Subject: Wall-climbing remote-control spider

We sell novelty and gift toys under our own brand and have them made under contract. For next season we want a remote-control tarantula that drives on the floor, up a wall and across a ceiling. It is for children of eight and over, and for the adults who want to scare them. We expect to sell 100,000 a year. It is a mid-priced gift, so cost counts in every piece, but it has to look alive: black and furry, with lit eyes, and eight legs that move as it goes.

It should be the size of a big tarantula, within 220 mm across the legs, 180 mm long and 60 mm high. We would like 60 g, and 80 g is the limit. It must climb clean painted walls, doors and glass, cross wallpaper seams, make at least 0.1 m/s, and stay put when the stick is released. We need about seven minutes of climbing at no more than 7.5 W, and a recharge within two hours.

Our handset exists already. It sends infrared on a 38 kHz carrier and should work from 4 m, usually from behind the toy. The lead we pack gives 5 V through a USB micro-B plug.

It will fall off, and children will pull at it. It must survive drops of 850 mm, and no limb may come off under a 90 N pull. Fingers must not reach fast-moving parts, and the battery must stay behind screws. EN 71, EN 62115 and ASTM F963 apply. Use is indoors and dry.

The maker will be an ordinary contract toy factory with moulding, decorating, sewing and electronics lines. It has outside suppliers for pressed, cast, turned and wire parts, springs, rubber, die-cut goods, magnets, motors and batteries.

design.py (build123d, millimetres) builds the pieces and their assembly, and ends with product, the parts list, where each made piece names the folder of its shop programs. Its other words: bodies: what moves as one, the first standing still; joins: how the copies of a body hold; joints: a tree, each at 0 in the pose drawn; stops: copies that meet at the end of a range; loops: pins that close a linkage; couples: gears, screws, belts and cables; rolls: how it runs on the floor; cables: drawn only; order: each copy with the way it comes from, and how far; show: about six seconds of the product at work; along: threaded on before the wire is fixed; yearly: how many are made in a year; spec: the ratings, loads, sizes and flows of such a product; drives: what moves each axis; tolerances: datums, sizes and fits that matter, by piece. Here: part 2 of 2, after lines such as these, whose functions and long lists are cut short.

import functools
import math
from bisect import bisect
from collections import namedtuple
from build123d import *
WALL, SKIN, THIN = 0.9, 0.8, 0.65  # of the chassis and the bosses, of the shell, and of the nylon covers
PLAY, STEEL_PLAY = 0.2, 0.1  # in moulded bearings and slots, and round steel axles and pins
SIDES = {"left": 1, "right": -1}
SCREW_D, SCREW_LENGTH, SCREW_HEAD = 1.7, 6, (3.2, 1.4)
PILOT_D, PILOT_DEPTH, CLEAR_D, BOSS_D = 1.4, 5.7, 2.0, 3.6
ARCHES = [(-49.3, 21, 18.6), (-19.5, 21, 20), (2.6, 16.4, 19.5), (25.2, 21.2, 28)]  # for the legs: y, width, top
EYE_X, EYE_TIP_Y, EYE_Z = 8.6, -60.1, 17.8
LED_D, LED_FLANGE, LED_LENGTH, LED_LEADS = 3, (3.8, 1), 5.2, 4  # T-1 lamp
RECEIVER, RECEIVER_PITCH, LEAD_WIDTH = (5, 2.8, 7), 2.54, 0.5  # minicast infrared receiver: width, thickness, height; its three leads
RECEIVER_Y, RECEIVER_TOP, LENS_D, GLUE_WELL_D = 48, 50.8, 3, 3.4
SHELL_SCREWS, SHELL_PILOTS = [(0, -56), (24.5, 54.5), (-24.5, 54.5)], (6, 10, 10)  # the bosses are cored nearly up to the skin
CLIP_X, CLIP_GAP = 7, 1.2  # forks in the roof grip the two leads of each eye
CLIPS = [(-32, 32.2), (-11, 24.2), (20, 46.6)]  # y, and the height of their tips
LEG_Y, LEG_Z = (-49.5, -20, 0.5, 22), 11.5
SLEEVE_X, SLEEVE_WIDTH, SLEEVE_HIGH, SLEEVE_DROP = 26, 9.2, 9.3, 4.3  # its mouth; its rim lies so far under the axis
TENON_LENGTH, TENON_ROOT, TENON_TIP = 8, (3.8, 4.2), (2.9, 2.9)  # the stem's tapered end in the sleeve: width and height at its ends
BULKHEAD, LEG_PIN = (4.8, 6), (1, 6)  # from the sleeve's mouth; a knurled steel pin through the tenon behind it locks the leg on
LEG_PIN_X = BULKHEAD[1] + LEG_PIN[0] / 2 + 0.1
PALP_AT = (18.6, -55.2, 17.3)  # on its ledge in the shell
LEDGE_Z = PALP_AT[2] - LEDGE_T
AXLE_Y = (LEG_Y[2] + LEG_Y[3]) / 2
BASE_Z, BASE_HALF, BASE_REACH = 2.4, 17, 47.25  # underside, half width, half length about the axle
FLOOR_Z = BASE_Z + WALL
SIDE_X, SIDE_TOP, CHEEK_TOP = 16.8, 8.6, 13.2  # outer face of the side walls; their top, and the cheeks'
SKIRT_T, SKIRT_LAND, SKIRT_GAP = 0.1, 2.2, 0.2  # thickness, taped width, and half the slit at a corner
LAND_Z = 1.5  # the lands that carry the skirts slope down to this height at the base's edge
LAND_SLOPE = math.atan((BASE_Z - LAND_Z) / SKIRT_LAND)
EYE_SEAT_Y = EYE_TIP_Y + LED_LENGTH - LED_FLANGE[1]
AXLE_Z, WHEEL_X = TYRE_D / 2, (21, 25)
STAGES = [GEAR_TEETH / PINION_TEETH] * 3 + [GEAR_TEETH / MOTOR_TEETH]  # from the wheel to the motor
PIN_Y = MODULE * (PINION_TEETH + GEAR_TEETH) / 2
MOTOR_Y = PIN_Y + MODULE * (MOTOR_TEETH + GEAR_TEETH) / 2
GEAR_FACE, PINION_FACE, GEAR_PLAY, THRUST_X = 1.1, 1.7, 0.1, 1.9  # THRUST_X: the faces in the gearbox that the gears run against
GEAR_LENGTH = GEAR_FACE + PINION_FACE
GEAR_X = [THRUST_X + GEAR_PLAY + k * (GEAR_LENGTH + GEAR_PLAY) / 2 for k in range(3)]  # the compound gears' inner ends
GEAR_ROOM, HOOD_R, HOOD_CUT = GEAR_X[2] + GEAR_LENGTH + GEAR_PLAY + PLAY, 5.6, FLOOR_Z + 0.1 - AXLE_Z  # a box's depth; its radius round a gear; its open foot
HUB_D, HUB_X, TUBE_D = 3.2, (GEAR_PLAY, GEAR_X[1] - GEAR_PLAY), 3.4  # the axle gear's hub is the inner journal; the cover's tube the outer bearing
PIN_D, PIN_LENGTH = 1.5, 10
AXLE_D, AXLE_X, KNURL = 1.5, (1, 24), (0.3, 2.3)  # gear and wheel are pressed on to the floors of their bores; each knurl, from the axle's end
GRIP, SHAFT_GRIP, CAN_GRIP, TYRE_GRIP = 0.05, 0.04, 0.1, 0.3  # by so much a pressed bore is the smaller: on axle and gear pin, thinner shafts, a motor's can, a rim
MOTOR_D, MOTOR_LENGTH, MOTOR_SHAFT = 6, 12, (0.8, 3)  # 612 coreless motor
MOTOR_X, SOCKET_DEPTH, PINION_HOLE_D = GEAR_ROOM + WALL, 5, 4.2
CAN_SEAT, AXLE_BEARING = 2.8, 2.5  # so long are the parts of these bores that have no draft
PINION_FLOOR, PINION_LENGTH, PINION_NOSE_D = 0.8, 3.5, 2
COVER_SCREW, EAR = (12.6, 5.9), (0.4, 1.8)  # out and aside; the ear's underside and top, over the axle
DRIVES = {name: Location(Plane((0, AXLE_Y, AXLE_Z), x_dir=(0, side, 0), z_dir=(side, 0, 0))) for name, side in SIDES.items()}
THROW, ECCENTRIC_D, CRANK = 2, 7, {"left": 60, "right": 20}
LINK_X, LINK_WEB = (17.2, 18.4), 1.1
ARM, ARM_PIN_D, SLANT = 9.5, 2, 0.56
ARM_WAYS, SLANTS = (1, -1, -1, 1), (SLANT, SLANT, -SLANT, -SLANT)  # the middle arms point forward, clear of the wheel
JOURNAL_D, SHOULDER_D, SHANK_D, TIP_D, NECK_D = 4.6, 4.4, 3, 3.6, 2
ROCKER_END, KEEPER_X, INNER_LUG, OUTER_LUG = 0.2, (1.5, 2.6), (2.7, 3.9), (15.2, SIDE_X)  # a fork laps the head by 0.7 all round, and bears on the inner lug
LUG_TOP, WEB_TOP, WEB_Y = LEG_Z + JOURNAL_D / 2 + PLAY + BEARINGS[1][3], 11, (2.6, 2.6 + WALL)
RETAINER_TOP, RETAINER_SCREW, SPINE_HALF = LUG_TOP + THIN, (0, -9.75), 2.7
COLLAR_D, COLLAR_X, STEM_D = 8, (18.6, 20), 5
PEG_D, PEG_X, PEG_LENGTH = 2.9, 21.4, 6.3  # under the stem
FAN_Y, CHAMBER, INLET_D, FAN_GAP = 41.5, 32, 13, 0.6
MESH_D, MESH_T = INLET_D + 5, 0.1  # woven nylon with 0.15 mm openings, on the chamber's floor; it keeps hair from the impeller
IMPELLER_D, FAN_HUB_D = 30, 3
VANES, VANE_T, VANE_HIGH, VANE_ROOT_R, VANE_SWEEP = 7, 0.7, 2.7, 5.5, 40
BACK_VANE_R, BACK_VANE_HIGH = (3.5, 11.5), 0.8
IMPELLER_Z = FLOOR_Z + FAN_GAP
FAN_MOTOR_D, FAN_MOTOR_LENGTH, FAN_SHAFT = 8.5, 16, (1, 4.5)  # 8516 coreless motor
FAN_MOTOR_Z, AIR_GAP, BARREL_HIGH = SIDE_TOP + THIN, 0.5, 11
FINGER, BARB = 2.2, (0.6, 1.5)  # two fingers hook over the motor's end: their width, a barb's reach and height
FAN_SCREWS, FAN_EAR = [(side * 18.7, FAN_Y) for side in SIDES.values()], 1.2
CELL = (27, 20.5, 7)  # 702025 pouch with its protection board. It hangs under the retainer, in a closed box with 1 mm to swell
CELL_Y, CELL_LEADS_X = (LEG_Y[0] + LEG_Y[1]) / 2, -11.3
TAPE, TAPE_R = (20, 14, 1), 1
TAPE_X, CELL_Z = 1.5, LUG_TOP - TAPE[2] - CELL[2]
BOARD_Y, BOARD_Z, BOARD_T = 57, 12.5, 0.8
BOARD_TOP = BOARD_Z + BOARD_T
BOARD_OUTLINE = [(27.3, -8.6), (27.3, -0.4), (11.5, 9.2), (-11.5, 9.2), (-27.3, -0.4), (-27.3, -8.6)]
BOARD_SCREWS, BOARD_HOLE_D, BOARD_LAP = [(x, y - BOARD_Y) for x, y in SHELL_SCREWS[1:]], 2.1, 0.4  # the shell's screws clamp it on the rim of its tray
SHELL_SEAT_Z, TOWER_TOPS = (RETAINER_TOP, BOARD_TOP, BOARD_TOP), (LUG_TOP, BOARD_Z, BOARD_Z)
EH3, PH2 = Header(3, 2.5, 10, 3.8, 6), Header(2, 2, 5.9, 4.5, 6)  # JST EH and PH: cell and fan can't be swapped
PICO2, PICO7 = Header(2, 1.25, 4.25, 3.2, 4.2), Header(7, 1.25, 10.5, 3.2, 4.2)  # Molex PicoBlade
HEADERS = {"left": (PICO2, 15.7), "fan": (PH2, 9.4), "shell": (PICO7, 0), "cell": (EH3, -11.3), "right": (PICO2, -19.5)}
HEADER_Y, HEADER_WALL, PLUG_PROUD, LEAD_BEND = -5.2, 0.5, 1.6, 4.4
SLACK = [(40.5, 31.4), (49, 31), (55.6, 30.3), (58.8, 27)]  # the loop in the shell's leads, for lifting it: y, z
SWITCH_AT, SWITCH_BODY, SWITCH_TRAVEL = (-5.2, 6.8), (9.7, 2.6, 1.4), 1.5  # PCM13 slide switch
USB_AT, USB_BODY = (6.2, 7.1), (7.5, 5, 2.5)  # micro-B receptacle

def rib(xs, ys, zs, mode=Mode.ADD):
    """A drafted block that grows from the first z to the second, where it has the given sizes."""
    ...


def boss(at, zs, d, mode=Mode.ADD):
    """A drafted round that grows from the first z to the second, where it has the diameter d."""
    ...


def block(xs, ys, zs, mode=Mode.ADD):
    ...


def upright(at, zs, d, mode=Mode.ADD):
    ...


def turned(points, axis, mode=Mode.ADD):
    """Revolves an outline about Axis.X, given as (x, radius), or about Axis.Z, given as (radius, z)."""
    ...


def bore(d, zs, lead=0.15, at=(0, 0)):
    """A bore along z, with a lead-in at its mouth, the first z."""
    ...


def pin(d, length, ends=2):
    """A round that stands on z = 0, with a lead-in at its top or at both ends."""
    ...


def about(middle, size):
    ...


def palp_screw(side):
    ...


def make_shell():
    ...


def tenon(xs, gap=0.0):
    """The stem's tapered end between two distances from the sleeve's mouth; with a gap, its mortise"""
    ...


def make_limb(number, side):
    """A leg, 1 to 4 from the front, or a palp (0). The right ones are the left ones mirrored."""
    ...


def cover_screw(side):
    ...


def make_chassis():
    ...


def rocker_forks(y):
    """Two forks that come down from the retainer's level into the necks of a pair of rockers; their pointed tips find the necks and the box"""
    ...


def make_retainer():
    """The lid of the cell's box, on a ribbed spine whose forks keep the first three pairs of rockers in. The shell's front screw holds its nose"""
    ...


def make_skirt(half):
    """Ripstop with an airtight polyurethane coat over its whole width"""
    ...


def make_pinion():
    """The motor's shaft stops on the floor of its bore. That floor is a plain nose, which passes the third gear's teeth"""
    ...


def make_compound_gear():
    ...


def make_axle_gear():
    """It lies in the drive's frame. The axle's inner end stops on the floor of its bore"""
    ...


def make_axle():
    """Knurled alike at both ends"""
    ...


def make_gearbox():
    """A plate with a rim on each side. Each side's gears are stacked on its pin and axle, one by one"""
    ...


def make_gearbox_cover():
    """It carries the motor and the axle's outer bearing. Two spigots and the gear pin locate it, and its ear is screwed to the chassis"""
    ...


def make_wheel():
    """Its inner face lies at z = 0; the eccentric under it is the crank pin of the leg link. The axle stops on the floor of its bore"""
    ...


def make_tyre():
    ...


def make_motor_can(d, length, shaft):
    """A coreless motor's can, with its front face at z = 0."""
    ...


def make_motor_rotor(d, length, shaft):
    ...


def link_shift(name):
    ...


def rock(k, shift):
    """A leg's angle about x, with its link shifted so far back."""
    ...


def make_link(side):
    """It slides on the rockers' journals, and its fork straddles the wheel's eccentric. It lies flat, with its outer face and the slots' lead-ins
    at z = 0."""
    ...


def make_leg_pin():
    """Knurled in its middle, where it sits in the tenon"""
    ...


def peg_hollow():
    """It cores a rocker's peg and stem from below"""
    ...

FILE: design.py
@functools.cache
def make_rocker(side):
    """A leg's shaft along x: head, neck, tip and journal, collar with its arm and pin, stem with a peg to grip it by, and tenon.
    The left-handed one carries the left front and rear legs and, turned round, the right middle ones."""
    r, tip, neck, (c0, c1) = JOURNAL_D / 2, TIP_D / 2, NECK_D / 2, COLLAR_X
    n0, n1, shoulder = KEEPER_X[0] - PLAY / 2, KEEPER_X[1] + 1.5 * PLAY, INNER_LUG[1] + PLAY
    with BuildPart() as rocker:
        if side < 0:
            mirror(make_rocker(1), Plane.YZ)
        else:
            head = [(ROCKER_END, 0), (ROCKER_END, tip - 0.3), (ROCKER_END + 0.3, tip), (n0, tip), (n0, neck), (n1, neck), (n1, tip)]
            journal = [(shoulder, tip), (shoulder, SHOULDER_D / 2), (shoulder + 0.5, SHOULDER_D / 2), (shoulder + 1.2, SHANK_D / 2), (OUTER_LUG[0] - 0.5, r), (c0, r)]
            collar = [(c0 + 0.1, COLLAR_D / 2), (c1 - 0.1, COLLAR_D / 2), (c1, STEM_D / 2), (SLEEVE_X, STEM_D / 2), (SLEEVE_X, 0)]
            turned(head + journal + collar, Axis.X)
            with BuildSketch(Plane.YZ.offset(c0 + 0.1)):
                with Locations((ARM / 2 + 1, 0)):
                    SlotCenterToCenter(ARM - 2, ARM_PIN_D + 1)
            extrude(amount=c1 - c0 - 0.2)
            add(pin(ARM_PIN_D, c0 + 0.5 - LINK_X[0], ends=1).moved(Location((c0 + 0.5, ARM, 0), (0, -90, 0))))
            boss((PEG_X, 0), (0, -PEG_LENGTH), PEG_D)
            add(tenon((0, TENON_LENGTH)).moved(Pos(SLEEVE_X, 0, 0)))
            bore(LEG_PIN[0] - SHAFT_GRIP, (-TENON_ROOT[1] / 2, TENON_ROOT[1] / 2), 0.1, (SLEEVE_X + LEG_PIN_X, 0))
            add(peg_hollow(), mode=Mode.SUBTRACT)
    return rocker.part


# ---------------------------------------------------------------- fan


def make_impeller():
    """A disc with the suction's vanes below and the cooling's on its back. The motor's shaft stops on the floor of its bore"""
    r, back, sweep = IMPELLER_D / 2, VANE_HIGH + VANE_T, math.radians(VANE_SWEEP)
    path = [(radius * math.cos(turn * sweep), radius * math.sin(turn * sweep)) for radius, turn in ((VANE_ROOT_R, 0), ((VANE_ROOT_R + r) / 2, 0.62), (r - VANE_T * 0.6, 1))]
    with BuildPart() as impeller:
        with BuildSketch():
            with PolarLocations(0, VANES):
                SlotArc(Edge.make_three_point_arc(*path), VANE_T)
        extrude(amount=VANE_HIGH)
        upright((0, 0), (VANE_HIGH, back), IMPELLER_D)
        with BuildSketch(Plane.XY.offset(back)):
            with PolarLocations(sum(BACK_VANE_R) / 2, VANES):
                SlotOverall(BACK_VANE_R[1] - BACK_VANE_R[0], VANE_T)
        extrude(amount=BACK_VANE_HIGH)
        upright((0, 0), (0, back + BACK_VANE_HIGH), FAN_HUB_D)
        bore(FAN_SHAFT[0] - SHAFT_GRIP, (back + BACK_VANE_HIGH, FAN_MOTOR_Z - FAN_SHAFT[1] - IMPELLER_Z))
    return impeller.part


def make_inlet_mesh():
    """Drawn as a plain disc, without its openings"""
    with BuildPart() as mesh:
        upright((0, 0), (0, MESH_T), MESH_D)
    return mesh.part


def finger_room():
    """The slot between the fan cover's fingers, from its underside up to their barbs"""
    with BuildPart() as part:
        rib(about(0, FAN_MOTOR_D + 2 * AIR_GAP + 0.4), about(FAN_Y, FINGER + 0.4), (SIDE_TOP, FAN_MOTOR_Z + FAN_MOTOR_LENGTH + 0.1))
    return part.part


def bracket_room():
    """The room under the fan cover's bracket, for the rear rockers' lugs"""
    with BuildPart() as part:
        rib(about(0, 4 * SPINE_HALF), (LEG_Y[3] - 2 * WEB_Y[1], FAN_Y - CHAMBER / 2 + PLAY + 0.1), (SIDE_TOP, LUG_TOP))
    return part.part


def make_fan_cover():
    """Closes the fan's chamber but for its corners, where the air leaves past a bar. Four ribs hold the motor clear of its sleeve,
    and a bracket carries the forks of the rear rockers"""
    r, bore_r, middle, front = (FAN_MOTOR_D - CAN_GRIP) / 2, FAN_MOTOR_D / 2 + AIR_GAP, (0, FAN_Y), FAN_Y - CHAMBER / 2 + PLAY
    top, tip = FAN_MOTOR_Z + BARREL_HIGH, FAN_MOTOR_Z + FAN_MOTOR_LENGTH + 0.1 + BARB[1]
    with BuildPart(mode=Mode.PRIVATE) as seat:
        turned([(0, FAN_MOTOR_Z), (r, FAN_MOTOR_Z), (r, FAN_MOTOR_Z + CAN_SEAT), (r + 0.05, top - 1), (r + 0.4, top), (0, top)], Axis.Z)
    with BuildPart(mode=Mode.PRIVATE) as lead_in:
        turned([(0, tip - BARB[1] + 0.3), (r - BARB[0], tip - BARB[1] + 0.3), (r + 0.5, tip), (0, tip)], Axis.Z)
    with BuildPart() as cover:
        with BuildSketch(Plane.XY.offset(SIDE_TOP)):
            with Locations(middle):
                RegularPolygon(SIDE_X, 8, major_radius=False, rotation=22.5)
                for turn in (-45, 45):
                    Rectangle(1.3 * CHAMBER, 1.2, rotation=turn)
            with Locations((0, front)):
                Rectangle(2 * CHAMBER, 2, align=(Align.CENTER, Align.MAX), mode=Mode.SUBTRACT)
        extrude(amount=THIN)
        rib(about(0, 2 * SPINE_HALF), (LEG_Y[3] - WEB_Y[0] - 0.1, front + 0.1 + WALL), (SIDE_TOP, RETAINER_TOP))
        add(bracket_room(), mode=Mode.SUBTRACT)
        rib(about(0, THIN), (front + WALL, front + 4), (FAN_MOTOR_Z, LUG_TOP - 1))
        add(rocker_forks(LEG_Y[3]))
        boss(middle, (FAN_MOTOR_Z, top), 2 * (bore_r + 0.1 + THIN))
        for way in (-1, 1):
            rib((way * bore_r, way * (bore_r + 1.1)), about(FAN_Y, 2 * FINGER), (FAN_MOTOR_Z, top))
        boss(middle, (top, SIDE_TOP), 2 * bore_r, Mode.SUBTRACT)
        with Locations((*middle, SIDE_TOP)):
            for turn in (45, 135):
                Box(2 * bore_r + THIN, WALL, top - SIDE_TOP, rotation=(0, 0, turn), align=(Align.CENTER, Align.CENTER, Align.MIN))
        upright(middle, (SIDE_TOP, FAN_MOTOR_Z), FAN_MOTOR_D - 2, Mode.SUBTRACT)
        add(seat.part.moved(Pos(*middle)), mode=Mode.SUBTRACT)
        for way in (-1, 1):
            rib((way * (FAN_MOTOR_D / 2 - BARB[0]), way * (bore_r + 1)), about(FAN_Y, FINGER), (top, tip))
        add([lead_in.part.moved(Pos(*middle)), finger_room()], mode=Mode.SUBTRACT)
        for side, (x, y) in zip(SIDES.values(), FAN_SCREWS):
            with BuildSketch(Plane.XY.offset(SIDE_TOP)):
                SlotCenterPoint((x - side * 1.5, y), (x, y), BOSS_D)
            extrude(amount=FAN_EAR)
            upright((x, y), (SIDE_TOP, SIDE_TOP + FAN_EAR), CLEAR_D, Mode.SUBTRACT)
            for aside in (-1, 1):  # pegs that locate it between the walls
                boss((side * (CHAMBER / 2 - 0.6), FAN_Y + aside * 6.8), (SIDE_TOP, SIDE_TOP - 0.9), 1)
    return cover.part


# ---------------------------------------------------------------- electrics and screws


def make_board():
    with BuildPart() as board:
        with BuildSketch():
            Polygon(*BOARD_OUTLINE, align=None)
            with Locations(*BOARD_SCREWS):
                Circle(BOARD_HOLE_D / 2, mode=Mode.SUBTRACT)
        extrude(amount=BOARD_T)
    return board.part


def make_cell():
    with BuildPart() as cell:
        Box(*CELL, align=(Align.CENTER, Align.CENTER, Align.MIN))
        fillet(cell.edges().filter_by(Axis.X), 1.5)
    return cell.part


def make_foam(length, width, thickness):
    """The cell's tape"""
    with BuildPart() as foam:
        with BuildSketch():
            RectangleRounded(length, width, TAPE_R)
        extrude(amount=thickness)
    return foam.part


def plug_body(header, grip=0.0, mode=Mode.ADD):
    """The part of a plug that enters its header, with the key on one side."""
    block(about(0, header.width - 2 * HEADER_WALL + grip), about(0, header.depth - 2 * HEADER_WALL), (1, header.high), mode)
    block(about(0, 1), (0, header.depth / 2), (1, header.high), mode)


def make_header(header):
    with BuildPart() as part:
        block(about(0, header.width), about(0, header.depth), (0, header.high))
        plug_body(header, mode=Mode.SUBTRACT)
    return part.part


def make_plug(header):
    with BuildPart() as part:
        plug_body(header, GRIP)
        block(about(0, header.width), about(0, header.depth - 2 * HEADER_WALL), (header.high, header.high + PLUG_PROUD))
    return part.part


def make_switch():
    width, depth, high = SWITCH_BODY
    with BuildPart() as switch:
        block(about(0, width), about(0.3, depth), (0, high))
        block(about(0, 4 + 2 * SWITCH_TRAVEL), (-0.4, 1.1), (0.25, high - 0.25), Mode.SUBTRACT)
        block(about(0, 1.5 + 2 * SWITCH_TRAVEL), (0, depth), (0.25, high - 0.25), Mode.SUBTRACT)
    return switch.part


def make_slider():
    with BuildPart() as slider:
        block(about(0, 4), (-0.37, 1.07), (0.28, SWITCH_BODY[2] - 0.28))
        block(about(0, 1.3), (0, 3.1), (0.28, SWITCH_BODY[2] - 0.28))
    return slider.part


def make_usb():
    width, depth, high = USB_BODY
    with BuildPart() as socket:
        block(about(0, width), about(0, depth), (0, high))
        block(about(0, 6.9), (depth / 2 - 3.5, depth / 2), about(high / 2, 1.85), Mode.SUBTRACT)  # USB micro-B mouth
        block(about(0, 5), (0, depth / 2 - 0.8), about(high / 2 + 0.3, 0.6))
        block(about(0, 5), (-depth / 2, 0), about(high / 2 + 0.3, 0.6))
    return socket.part


def make_lamp():
    with BuildPart() as lamp:
        upright((0, 0), (0, LED_FLANGE[1]), LED_FLANGE[0])
        upright((0, 0), (0, LED_LENGTH - LED_D / 2), LED_D)
        with Locations((0, 0, LED_LENGTH - LED_D / 2)):
            Sphere(LED_D / 2)
        for way in (-1, 1):
            block(about(way * 1.25, 0.5), about(0, 0.5), (-LED_LEADS, 0))
    return lamp.part


def make_receiver():
    width, thick, high = RECEIVER
    with BuildPart() as receiver:
        block(about(0, width), about(0, thick), (0, high))
        chamfer(receiver.faces().sort_by(Axis.Z)[-1].edges(), 0.3)
        with Locations((0, thick / 2 - 0.2, high / 2)):  # the lens looks back, at the driver
            Sphere(LENS_D / 2)
        for k in (-1, 0, 1):
            block(about(k * RECEIVER_PITCH, LEAD_WIDTH), about(0, 0.4), (-LED_LEADS, 0.5))
    return receiver.part


def make_screw():
    r, (head, high) = SCREW_D / 2, SCREW_HEAD
    with BuildPart() as screw:
        turned([(0, -SCREW_LENGTH), (0.15, -SCREW_LENGTH), (r, 1.36 - SCREW_LENGTH), (r, 0), (head / 2, 0), (head / 2, 0.8), (1.1, high), (0, high)], Axis.Z)
        for size in ((1.7, 0.4), (0.4, 1.7)):  # cross recess
            block(about(0, size[0]), about(0, size[1]), (0.6, high), Mode.SUBTRACT)
    return screw.part


# ---------------------------------------------------------------- the spider as it stands

LIMBS = ("palp", "front leg", "second leg", "third leg", "rear leg")
PINION_X = MOTOR_X - MOTOR_SHAFT[1] - PINION_FLOOR


def gear_place(name, k):
    """A compound gear, from the wheel's end of the train: the first and the last turn on the pin, the middle one idles on the axle."""
    return DRIVES[name] * (Pos(0, 0, GEAR_X[k]) if k == 1 else Location((0, PIN_Y, GEAR_X[k]), (0, 0, 180)))


def motor_place(name):
    return DRIVES[name] * Location((0, MOTOR_Y, MOTOR_X), (180, 0, 0))


def wheel_place(name):
    return DRIVES[name] * Location((0, 0, WHEEL_X[0]), (0, 0, CRANK[name] - 90))


def leg_axis(name, k):
    return Location((0, LEG_Y[k], LEG_Z), (rock(k, link_shift(name)), 0, 0))


def rocker_places(hand):
    """The legs that a rocker of this hand carries, and its places there."""
    return {(name, k): leg_axis(name, k) * Rot(0, 0, 90 - 90 * way) for name, side in SIDES.items() for k, way in enumerate(ARM_WAYS) if side * way == hand}


def leg_place(name, k):
    return leg_axis(name, k) * Pos(SIDES[name] * SLEEVE_X, 0, 0)


def leg_pin_place(name, k):
    return leg_place(name, k) * Pos(SIDES[name] * LEG_PIN_X, 0, -LEG_PIN[1] / 2)


def link_place(name):
    side = SIDES[name]
    return Location(Plane((side * LINK_X[1], link_shift(name), LEG_Z), x_dir=(0, -side, 0), z_dir=(-side, 0, 0)))


def skirt_place(turn, out):
    return Location((0, AXLE_Y, LAND_Z), (0, 0, turn)) * Location((0, out, 0), (-math.degrees(LAND_SLOPE), 0, 0)) * Pos(0, 0, -SKIRT_T)


def on_board(x, y):
    return Pos(x, BOARD_Y + y, BOARD_TOP)


def header_places(header):
    return [on_board(x, HEADER_Y) for kind, x in HEADERS.values() if kind is header]


SCREW_PLACES = {
    "covers": [Pos(*cover_screw(side), AXLE_Z + EAR[1]) for side in SIDES.values()],
    "retainer": [Pos(*RETAINER_SCREW, RETAINER_TOP)],
    "fan": [Pos(*at, SIDE_TOP + FAN_EAR) for at in FAN_SCREWS],
    "palps": [Location((*palp_screw(side), LEDGE_Z), (180, 0, 0)) for side in SIDES.values()],
    "shell": [Location((*at, z - WALL), (180, 0, 0)) for at, z in zip(SHELL_SCREWS, TOWER_TOPS)],
}

if __name__ == "__main__":
    cover, compound, axle_gear, pinion, wheel, tyre = make_gearbox_cover(), make_compound_gear(), make_axle_gear(), make_pinion(), make_wheel(), make_tyre()
    axle, gear_pin, leg_pin, screw, lamp = make_axle(), pin(PIN_D, PIN_LENGTH), make_leg_pin(), make_screw(), make_lamp()
    side_skirt, end_skirt = make_skirt(BASE_REACH), make_skirt(BASE_HALF)
    can, rotor = make_motor_can(MOTOR_D, MOTOR_LENGTH, MOTOR_SHAFT), make_motor_rotor(MOTOR_D, MOTOR_LENGTH, MOTOR_SHAFT)
    fan_motor, fan_place = (FAN_MOTOR_D, FAN_MOTOR_LENGTH, FAN_SHAFT), Location((0, FAN_Y, FAN_MOTOR_Z), (180, 0, 0))
    headers, plugs = ({kind: make(kind) for kind in (EH3, PH2, PICO2, PICO7)} for make in (make_header, make_plug))
    assembly = Compound(children=[
        Location() * make_chassis(),  # Chassis-1
        Location() * make_shell(),  # Shell-1
        *[skirt_place(turn, BASE_HALF) * side_skirt for turn in (-90, 90)],  # Side skirt
        *[skirt_place(turn, BASE_REACH) * end_skirt for turn in (0, 180)],  # End skirt
        Pos(0, FAN_Y, FLOOR_Z) * make_inlet_mesh(),  # Inlet mesh-1
        Location() * make_retainer(),  # Leg retainer-1
        Pos(PALP_AT) * make_limb(0, 1),  # Left palp-1
        Pos(-PALP_AT[0], *PALP_AT[1:]) * make_limb(0, -1),  # Right palp-1
        leg_place("left", 0) * make_limb(1, 1),  # Left front leg-1
        leg_place("left", 1) * make_limb(2, 1),  # Left second leg-1
        leg_place("left", 2) * make_limb(3, 1),  # Left third leg-1
        leg_place("left", 3) * make_limb(4, 1),  # Left rear leg-1
        leg_place("right", 0) * make_limb(1, -1),  # Right front leg-1
        leg_place("right", 1) * make_limb(2, -1),  # Right second leg-1
        leg_place("right", 2) * make_limb(3, -1),  # Right third leg-1
        leg_place("right", 3) * make_limb(4, -1),  # Right rear leg-1
        *[place * make_rocker(1) for place in rocker_places(1).values()],  # Left rocker
        *[place * make_rocker(-1) for place in rocker_places(-1).values()],  # Right rocker
        *[leg_pin_place(name, k) * leg_pin for name in SIDES for k in range(4)],  # Leg pin
        link_place("left") * make_link(1),  # Left link-1
        link_place("right") * make_link(-1),  # Right link-1
        DRIVES["left"] * make_gearbox(),  # Gearbox-1
        *[drive * cover for drive in DRIVES.values()],  # Gearbox cover
        *[drive * Pos(0, 0, AXLE_X[0]) * axle for drive in DRIVES.values()],  # Axle
        *[drive * axle_gear for drive in DRIVES.values()],  # Axle gear
        *[wheel_place(name) * wheel for name in SIDES],  # Wheel
        *[wheel_place(name) * tyre for name in SIDES],  # Tyre
        *[drive * Pos(0, PIN_Y, WALL / 2) * gear_pin for drive in DRIVES.values()],  # Gear pin
        *[gear_place(name, k) * compound for name in SIDES for k in range(3)],  # Compound gear
        *[drive * Pos(0, MOTOR_Y, PINION_X) * pinion for drive in DRIVES.values()],  # Pinion
        *[motor_place(name) * can for name in SIDES],  # Drive motor
        *[motor_place(name) * rotor for name in SIDES],  # Drive rotor
        Location() * make_fan_cover(),  # Fan cover-1
        fan_place * make_motor_can(*fan_motor),  # Fan motor-1
        fan_place * make_motor_rotor(*fan_motor),  # Fan rotor-1
        Pos(0, FAN_Y, IMPELLER_Z) * make_impeller(),  # Impeller-1
        Pos(TAPE_X, CELL_Y, LUG_TOP - TAPE[2]) * make_foam(*TAPE),  # Foam tape-1
        Pos(0, CELL_Y, CELL_Z) * make_cell(),  # Cell-1
        Pos(0, BOARD_Y, BOARD_Z) * make_board(),  # Main board-1
        on_board(*SWITCH_AT) * make_switch(),  # Mode switch-1
        on_board(*SWITCH_AT) * make_slider(),  # Switch slider-1
        on_board(*USB_AT) * make_usb(),  # Charging socket-1
        *[place * headers[EH3] for place in header_places(EH3)],  # Cell header
        *[place * plugs[EH3] for place in header_places(EH3)],  # Cell plug
        *[place * headers[PH2] for place in header_places(PH2)],  # Fan header
        *[place * plugs[PH2] for place in header_places(PH2)],  # Fan plug
        *[place * headers[PICO2] for place in header_places(PICO2)],  # Motor header
        *[place * plugs[PICO2] for place in header_places(PICO2)],  # Motor plug
        *[place * headers[PICO7] for place in header_places(PICO7)],  # Shell header
        *[place * plugs[PICO7] for place in header_places(PICO7)],  # Shell plug
        Location((EYE_X, EYE_SEAT_Y + LED_FLANGE[1], EYE_Z), (90, 0, 0)) * lamp,  # Green eye-1
        Location((-EYE_X, EYE_SEAT_Y + LED_FLANGE[1], EYE_Z), (90, 0, 0)) * lamp,  # Red eye-1
        Pos(0, RECEIVER_Y, RECEIVER_TOP - RECEIVER[2]) * make_receiver(),  # Receiver-1
        *[place * screw for places in SCREW_PLACES.values() for place in places],  # Screw
    ])


# ---------------------------------------------------------------- the product

X, UP, DOWN = [1, 0, 0], [0, 0, 1], [0, 0, -1]
FLOCK = "#0c0c0d matt paint"
BLACK, WHITE, PALE = "#111112 plastic", "#ecebe4 plastic", "#e6e6e2 fabric"
DRIVE_MOTOR = "coreless motor 612, 3.7 V 0.25 A, 19000 rpm at 0.13 mNm, knurled shaft"
FAN_MOTOR = "coreless motor 8516, 3.7 V 1.5 A, 35000 rpm at 0.9 mNm, knurled shaft"
SWITCH = "slide switch PCM13, 3 positions with detents, 0.3 A"


def made(name, material, finish, **more):
    return {name: {"folder": name.lower().replace(" ", "_"), "material": material, "finish": finish, **more}}


def bought(name, what, finish, grams, **more):
    return {name: {"bought": what, "finish": finish, "grams": grams, **more}}


def copies(piece, *numbers):
    return [f"{piece}-{n}" for n in numbers]

def screws(group):
    first = 1 + sum(len(places) for places in list(SCREW_PLACES.values())[: list(SCREW_PLACES).index(group)])
    return copies("Screw", *range(first, first + len(SCREW_PLACES[group])))


def put(what, way=None, travel=30, **more):
    return {"put": what if isinstance(what, list) else [what], **({"from": way, "travel": travel} if way else {}), **more}


def spot(place):
    return [round(v, 4) for v in place.position]


pieces = {
    **made("Chassis", "ABS", BLACK), **made("Shell", "HIPS", FLOCK), **made("Side skirt", "fabric", PALE), **made("End skirt", "fabric", PALE),
    **made("Inlet mesh", "fabric", PALE),
    **made("Leg retainer", "PA6", BLACK), **made("Gearbox", "PA6", BLACK), **made("Gearbox cover", "PA6", BLACK),
    **made("Fan cover", "PA6", BLACK), **made("Impeller", "PA6", WHITE),
    **made("Pinion", "acetal (POM)", WHITE), **made("Compound gear", "acetal (POM)", WHITE), **made("Axle gear", "acetal (POM)", WHITE),
    **made("Axle", "cold-heading steel C10C", "nickel"), **made("Wheel", "PA6", BLACK), **made("Tyre", "silicone", "#2a2c2e rubber"),
    **made("Leg pin", "cold-heading steel C10C", "nickel"), **made("Foam tape", "foam", "#d8d8d4 foam"), **made("Main board", "FR4", "green"),
    "Gear pin": {"bought": f"ISO2338 {PIN_D}x{PIN_LENGTH}"},
    "Screw": {"bought": f"TAPPING {SCREW_D}x{SCREW_LENGTH}", "finish": "black zinc steel"},
    **bought("Drive motor", DRIVE_MOTOR, "steel", 1.1), **bought("Drive rotor", DRIVE_MOTOR, "steel", 0.3),
    **bought("Fan motor", FAN_MOTOR, "steel", 3.1), **bought("Fan rotor", FAN_MOTOR, "steel", 0.7),
    **bought("Cell", "lithium-polymer cell 702025, 3.7 V 280 mAh 15C, with protection circuit and thermistor", "aluminium", 6.5),
    **bought("Mode switch", SWITCH, "steel", 0.08), **bought("Switch slider", SWITCH, BLACK, 0.01),
    **bought("Charging socket", "USB micro-B receptacle, 5 V", "steel", 0.2),
    **bought("Cell header", "JST EH header B3B-EH-A, 3 A", WHITE, 0.18), **bought("Cell plug", "JST EH plug EHR-3, 3 A", WHITE, 0.13),
    **bought("Fan header", "JST PH header B2B-PH-K, 2 A", WHITE, 0.1), **bought("Fan plug", "JST PH plug PHR-2, 2 A", WHITE, 0.08),
    **bought("Motor header", "PicoBlade header 53047-0210, 1 A", WHITE, 0.05), **bought("Motor plug", "PicoBlade plug 51021-0200, 1 A", WHITE, 0.03),
    **bought("Shell header", "PicoBlade header 53047-0710, 1 A", WHITE, 0.1), **bought("Shell plug", "PicoBlade plug 51021-0700, 1 A", WHITE, 0.06),
    **bought("Green eye", "green LED lamp T-1, clear lens, 10 mA", "clear", 0.1), **bought("Red eye", "red LED lamp T-1, clear lens, 10 mA", "clear", 0.1),
    **bought("Receiver", "infrared receiver TSOP38238, 38 kHz, minicast, 2.5 to 5.5 V", BLACK, 0.25),
}
skirts = copies("Side skirt", 1, 2) + copies("End skirt", 1, 2)
bodies = {"frame": ["Chassis-1"], "fan": ["Fan rotor-1", "Impeller-1"], "slider": ["Switch slider-1"]}
joins = [
    ["Inlet mesh-1", "Chassis-1", "glue"],
    *[[copy, "Chassis-1", "glue"] for copy in skirts],  # self-adhesive
    ["Foam tape-1", "Leg retainer-1", "glue"], ["Cell-1", "Foam tape-1", "glue"],  # self-adhesive on both faces
    ["Fan motor-1", "Fan cover-1", "press"], ["Fan motor-1", "Fan cover-1", "snap"], ["Impeller-1", "Fan rotor-1", "press"],
    *[[copy, "Shell-1", "glue"] for copy in ("Green eye-1", "Red eye-1", "Receiver-1", "Left palp-1", "Right palp-1")],
    ["Mode switch-1", "Main board-1", "solder"], ["Charging socket-1", "Main board-1", "solder"],
]
sockets = [("Cell", 1), ("Fan", 1), ("Motor", 1), ("Motor", 2), ("Shell", 1)]
for kind, n in sockets:
    joins += [[f"{kind} header-{n}", "Main board-1", "solder"], [f"{kind} plug-{n}", f"{kind} header-{n}", "press"]]
joints = [
    {"name": "fan", "type": "hinge", "on": "frame", "moves": "fan", "at": [0, FAN_Y, FAN_MOTOR_Z], "axis": DOWN},
    {"name": "mode", "type": "slide", "on": "frame", "moves": "slider", "at": spot(on_board(*SWITCH_AT) * Pos(0, 0.35, SWITCH_BODY[2] / 2)), "axis": X,
     "range": [-SWITCH_TRAVEL, SWITCH_TRAVEL], "holds_by": ["Mode switch-1", "Switch slider-1"]},  # floor, off, wall
]
drives = [{"joint": "fan", "by": ["Fan motor-1", "Fan rotor-1"], "rated": 0.0009, "peak": 0.0012, "speed": 35000 * 6}]  # peak: at the 2 A of its ramp
loops, couples, gear_steps, link_steps, wheel_steps, leg_steps = [], [], [], [], [], []
rockers = {leg: f"{hand.capitalize()} rocker-{n}" for hand, side in SIDES.items() for n, leg in enumerate(rocker_places(side), 1)}
for n, (name, side) in enumerate(SIDES.items(), 1):
    Name, out, back = name.capitalize(), [side, 0, 0], [-side, 0, 0]
    for limb in LIMBS:
        pieces |= made(f"{Name} {limb}", "PA6", FLOCK)
    pieces |= made(f"{Name} rocker", "PA6", BLACK) | made(f"{Name} link", "acetal (POM)", BLACK)
    # The gear train, from the wheel back to the motor: 0.16 m/s at the tyre. Its four stages pass on 65% of the motor's torque
    gears = copies("Compound gear", 3 * n - 2, 3 * n - 1, 3 * n)
    train = dict(zip((f"{name} {shaft}" for shaft in ("wheel", "third gear", "second gear", "first gear", "rotor")), (f"Axle gear-{n}", *gears, f"Pinion-{n}")))
    for (shaft, gear), y in zip(train.items(), (0, PIN_Y, 0, PIN_Y, MOTOR_Y)):
        bodies[shaft] = [gear]
        joints.append({"name": shaft, "type": "hinge", "on": "frame", "moves": shaft, "at": spot(DRIVES[name] * Pos(0, y, GEAR_ROOM / 2)), "axis": X})
    for driver, follower, ratio in zip(train, list(train)[1:], STAGES):
        couples.append({"follows": follower, "drive": driver, "ratio": -ratio, "between": [train[follower], train[driver]]})
    bodies[f"{name} wheel"] += [f"Axle-{n}", f"Wheel-{n}", f"Tyre-{n}"]
    bodies[f"{name} rotor"] += [f"Drive rotor-{n}"]
    joins += [[f"Axle gear-{n}", f"Axle-{n}", "press"], [f"Wheel-{n}", f"Axle-{n}", "press"], [f"Pinion-{n}", f"Drive rotor-{n}", "press"]]
    joins += [[f"Gear pin-{n}", "Gearbox-1", "press"], [f"Gear pin-{n}", f"Gearbox cover-{n}", "press"], [f"Drive motor-{n}", f"Gearbox cover-{n}", "press"]]
    joins.append([f"Tyre-{n}", f"Wheel-{n}", "press"])  # stretched over the bead
    drives.append({"joint": f"{name} wheel", "by": [f"Drive motor-{n}", f"Drive rotor-{n}"], "rated": 0.008, "peak": 0.022, "speed": round(19000 * 6 / math.prod(STAGES))})
    gear_steps += [
        put(f"Gear pin-{n}", out, 12),
        {"group": f"{name} axle", "steps": [put(f"Axle-{n}"), put(f"Axle gear-{n}", back, 5)]},
        put(f"@{name} axle", out, 12), *[put(gear, out, 25) for gear in gears],
        {"group": f"{name} motor", "steps": [put([f"Drive motor-{n}", f"Drive rotor-{n}"]), put(f"Pinion-{n}", back, 6)]},
        {"group": f"{name} cover", "steps": [put(f"Gearbox cover-{n}"), put(f"@{name} motor", out, 12)]},
        put(f"@{name} cover", out, 20),
    ]
    wheel_steps += [{"group": f"{name} tyred wheel", "steps": [put(f"Wheel-{n}"), put(f"Tyre-{n}", out, 8)]}, put(f"@{name} tyred wheel", out, 20)]
    # The link and the four legs that it rocks
    shift, middle = link_shift(name), side * sum(LINK_X) / 2
    bodies[f"{name} link"] = [f"{Name} link-1"]
    joints.append({"name": f"{name} link", "type": "slide", "on": "frame", "moves": f"{name} link", "at": [middle, LEG_Y[2], LEG_Z], "axis": [0, 1, 0], "range": [-THROW - shift, THROW - shift]})
    loops.append({"between": [f"{name} link", f"{name} wheel"], "at": spot(wheel_place(name) * Pos(0, THROW, abs(middle) - WHEEL_X[0])), "axis": X, "type": "slot", "along": UP})
    link_steps.append(put(f"{Name} link-1", out, 15))
    for k, slant in enumerate(SLANTS):
        leg, rocker, copy, lock = f"{name} {LIMBS[k + 1]}", rockers[name, k], f"{Name} {LIMBS[k + 1]}-1", f"Leg pin-{4 * n - 3 + k}"
        bodies[leg] = [rocker, copy, lock]
        joins += [[copy, rocker, "glue"], [lock, rocker, "press"]]
        joints.append({"name": leg, "type": "hinge", "on": "frame", "moves": leg, "at": [side * sum(OUTER_LUG) / 2, LEG_Y[k], LEG_Z], "axis": X,
                       "range": sorted(rock(k, end) - rock(k, shift) for end in (-THROW, THROW))})
        loops.append({"between": [f"{name} link", leg], "at": spot(leg_axis(name, k) * Pos(middle, ARM_WAYS[k] * ARM, 0)), "axis": X, "type": "slot", "along": [0, 1, slant]})
        link_steps.append(put(rocker, out, 22))
        leg_steps += [put(copy, out, 40), put(lock, [round(-v, 4) for v in Plane(leg_axis(name, k)).z_dir], 8)]

order = [
    put("Chassis-1"), put("Inlet mesh-1", UP),
    {"group": "drive unit", "steps": [put("Gearbox-1"), *gear_steps]},
    put("@drive unit", UP), put(screws("covers"), UP), *link_steps,
    {"group": "lid", "steps": [put("Leg retainer-1"), put("Foam tape-1", DOWN, 10), put("Cell-1", DOWN, 10)]},
    put("@lid", UP), put(screws("retainer"), UP),
    {"group": "fan unit", "steps": [put("Fan cover-1"), put(["Fan motor-1", "Fan rotor-1"], UP, 25), put("Impeller-1", DOWN, 8)]},
    put("@fan unit", UP), put(screws("fan"), UP), *wheel_steps,
    {"group": "board", "steps": [put("Main board-1"), put(["Mode switch-1", "Switch slider-1"], UP, 8), put(["Charging socket-1", *[f"{kind} header-{n}" for kind, n in sockets]], UP, 8)]},
    put("@board", UP), *[put(skirt, DOWN, 10) for skirt in skirts],
    put([f"{kind} plug-{n}" for kind, n in sockets], UP, 12),  # each hangs on its leads, the shell's on those of the shell that is held beside
    {"group": "body", "steps": [put("Shell-1"), put(["Green eye-1", "Red eye-1"], [0, 1, 0], 8), put("Receiver-1", UP, 14),
                                put(["Left palp-1", "Right palp-1"], UP), put(screws("palps"), DOWN, 15)]},
    put("@body", UP, 50), put(screws("shell"), DOWN, 20), *leg_steps,
]


def arc_end(way, chord):
    """The way at the other end of a circular bend."""
    chord = chord.normalized()
    return chord * 2 * chord.dot(Vector(way)) - Vector(way)


def leads(colours, d, apart, way, route, header, first=1):
    """Leads that run side by side from a part along a route, and bend down into their poles of a plug"""
    kind, x = HEADERS[header]
    behind = math.copysign(LEAD_BEND, route[-1][1] - BOARD_Y - HEADER_Y)
    for k, colour in enumerate(colours):
        aside = k - (len(colours) - 1) / 2
        end = Vector(x + (first + k - (kind.poles + 1) / 2) * kind.pitch, BOARD_Y + HEADER_Y, BOARD_TOP + kind.high + PLUG_PROUD)
        points = [Vector(point) + Vector(apart[min(n, len(apart) - 1)]) * aside for n, point in enumerate(route)] + [end + Vector(0, behind, LEAD_BEND), end]
        chords = [(b - a).normalized() for a, b in zip(points, points[1:])]
        ways = [Vector(way), arc_end(way, chords[0]), *((a + b).normalized() for a, b in zip(chords[1:-2], chords[2:])), arc_end(DOWN, chords[-1]), Vector(DOWN)]
        yield {"d": d, "finish": f"{colour} plastic", "through": [["frame", [round(v, 2) for v in point], [round(v, 3) for v in way]] for point, way in zip(points, ways)]}


def eye_route(side):
    """From a lamp's leads through the clips in the shell's roof, and down over the board in a loop of slack for lifting the shell."""
    start = (EYE_X, EYE_SEAT_Y + LED_FLANGE[1] + LED_LEADS, EYE_Z)
    head, waist, crown = ((CLIP_X, y, z + 0.9) for y, z in CLIPS)
    route = [start, (EYE_X, -47.7, 21), (8.4, -46.4, 26), (7.5, -40, 31.4), head, (CLIP_X, -21, 30.4), waist, (CLIP_X, -1, 36.5), (CLIP_X, 10, 44.6), crown,
             (6.3, 28.5, 45), (5.3, 33, 39), (4.5, 35.4, 34), *((3.5, y, z) for y, z in SLACK)]
    return [(side * x, y, z) for x, y, z in route]


def motor_route(side, x):
    """From the end of a drive motor back inward, away from the wheel, and toward its plug at x."""
    y, z = AXLE_Y, AXLE_Z + MOTOR_Y
    end = MOTOR_X + MOTOR_LENGTH
    return [(side * end, y, z), (side * (end + 2.8), y + 2.8, z), (side * end, y + 7, z), (side * SIDE_X, y + 12, z + 0.5), ((x + side * SIDE_X) / 2, y + 22, z + 1.5)]


# Supply: the cell gives 3.0 to 4.2 V by two 24 AWG leads to its 3 A plug: 2 A running, 2.8 A with both wheels stalled. Its own protection circuit
# opens on a short or a low or high voltage. USB gives 5 V, 0.27 A to the charger U3, which reads the cell's thermistor by the third lead,
# and lights D5 at the tail while it charges. U1 sees the USB's voltage, and then keeps all motors off.
# The mode switch turns on Q1, which feeds the one rail VBAT; in its middle it stops all drives.
# Fan motor, 1.5 A: transistor Q2, by two 26 AWG leads to its plug. U1 reads its current on the shunt R8, ramps it up within 2 A,
# and shuts it off after 0.2 s above that: a jammed fan would take 3 A.
# Drive motors, 0.25 A, and 0.65 A stalled: the two bridges of U2, each by two 32 AWG leads to its motor plug; at rest they short the windings.
# U1 reads their currents on the shunts R9 and R10, and shuts a drive off after 0.3 s above 0.4 A, which only a jammed wheel takes.
# Eyes, 10 mA each: two outputs of the controller U1, by poles 1 and 2 (red) and 6 and 7 (green) of the shell plug.
# Receiver, 1 mA through an RC filter: an input of U1. Its pin 1, the output, lies at +x and goes to pole 3 (white), pin 2 to ground on pole 4 (black),
# and pin 3, the supply, at -x to pole 5 (red); so the three leads make a half twist. There are no brakes or encoders; U1 reads the cell's voltage,
# and pulses all motors so that they get 3.7 V at most.
# U1 is programmed through its test pads. Its program and the handset are left out
cell_top, fan_top = CELL_Z + CELL[2], FAN_MOTOR_Z + FAN_MOTOR_LENGTH
cables = [
    *leads(("red", "black", "white"), 1.1, [(1.2, 0, 0)], UP,
           [(CELL_LEADS_X, y, z) for y, z in ((-26, cell_top), (-22, cell_top + 4.2), (-9, 20.5), (4, 26.2), (18, 27.5), (36, 27))], "cell"),
    *leads(("red", "blue"), 1, [(0, -2, 0)], UP, [(0, FAN_Y, fan_top), (3.5, FAN_Y, fan_top + 3.5)], "fan"),
    *[lead for name, side in SIDES.items() for lead in leads(("red", "blue"), 0.6, [(0, 0, 1.2)] * 4 + [(0.8, 0, 0.8)], (side, 0, 0), motor_route(side, HEADERS[name][1]), name)],
    *leads(("orange", "black"), 0.6, [(2.5, 0, 0), (1.8, 0, 0), (0.9, 0, 0), (0.6, 0, 0)], (0, 1, 0), eye_route(-1), "shell"),
    *leads(("white", "black", "red"), 0.6, [(-RECEIVER_PITCH, 0, 0), (-2, 0, 0), (-1.5, 0, 0), *[(-1.25, 0, 0)] * 2, (0, 0, 1), (1.25, 0, 0)], DOWN,
           [(0, RECEIVER_Y, RECEIVER_TOP - RECEIVER[2] - LED_LEADS), (0, 45, 37.2), (0, 40.5, 37.2), (0, 37.5, 34.3), *((0, y, z) for y, z in SLACK)], "shell", 3),
    *leads(("black", "green"), 0.6, [(2.5, 0, 0), (1.8, 0, 0), (0.9, 0, 0), (0.6, 0, 0)], (0, 1, 0), eye_route(1), "shell", 6),
]


def band(at, d, size):
    return {"at": [round(v, 3) for v in at], "d": round(d, 2), "size": size}


# The moulds' pins and seats are tuned to these bands, under and over the drawn size, so that pressed bores grip and the gears stay in mesh
PRESSED, MOTOR_SEAT, RUNNING, JOURNAL = [-0.04, 0.025], [-0.08, 0], [-0.05, 0.02], [-0.07, 0]
bands = {
    "Gearbox": [*(band((0, PIN_Y, way * (WALL / 2 + THRUST_X) / 2), PIN_D - GRIP, PRESSED) for way in (-1, 1)), band((0, 0, WALL), HUB_D + STEEL_PLAY, RUNNING)],
    "Gearbox cover": [band((0, PIN_Y, MOTOR_X), PIN_D - GRIP, PRESSED), band((0, MOTOR_Y, MOTOR_X + CAN_SEAT / 2), MOTOR_D - CAN_GRIP, MOTOR_SEAT)],
    "Compound gear": [band((0, 0, GEAR_LENGTH / 2), PIN_D + STEEL_PLAY, RUNNING)],
    "Axle gear": [band((0, 0, GEAR_X[0]), AXLE_D - GRIP, PRESSED), band((HUB_D / 2, 0, AXLE_X[0]), HUB_D, JOURNAL)],
    "Wheel": [band((0, 0, 0), AXLE_D - GRIP, PRESSED)],
    "Pinion": [band((0, 0, PINION_LENGTH / 2), MOTOR_SHAFT[0] - SHAFT_GRIP, PRESSED)],
    "Impeller": [band((0, 0, VANE_HIGH), FAN_SHAFT[0] - SHAFT_GRIP, PRESSED)],
    **{f"{hand.capitalize()} rocker": [band((side * (SLEEVE_X + LEG_PIN_X), 0, 0), LEG_PIN[0] - SHAFT_GRIP, PRESSED)] for hand, side in SIDES.items()},
}

product = {
    "name": "Wall-climbing remote-controlled toy spider",
    "yearly": 100000,
    "pieces": pieces,
    "bodies": bodies,
    "joins": joins,
    "joints": joints,
    "stops": [{"joint": "mode", "at": way * SWITCH_TRAVEL, "between": ["Switch slider-1", "Mode switch-1"]} for way in (-1, 1)],
    "loops": loops,
    "couples": couples,
    "drives": drives,
    "rolls": {"along": [0, -1, 0], "wheels": [["left wheel", "Tyre-1"], ["right wheel", "Tyre-2"]]},
    "cables": cables,
    "order": order,
    "tolerances": {piece: {"features": features} for piece, features in bands.items()},
    "show": [
        {"move": {"mode": SWITCH_TRAVEL}, "seconds": 0.4},
        {"light": True, "move": {"fan": 1440}, "seconds": 0.6},
        {"move": {"roll": 170, "fan": 9000}, "seconds": 3, "steady": True},
        {"move": {"roll": 57, "fan": 14400}, "seconds": 2, "steady": True},
    ],
    "spec": {
        "size": [190, 150, 51],
        "grams": 60,
        "volts": 3.7, "watts": 7.5, "run_hours": 0.12,
        # The air's way from the inlet's mesh on
        "flows": [{"of": "air", "in": [0, FAN_Y + 0.25 * INLET_D, IMPELLER_Z + 1.1], "out": [SLEEVE_X, ARCHES[3][0], LUG_TOP + 4], "bore": 2.5}],
    },
}
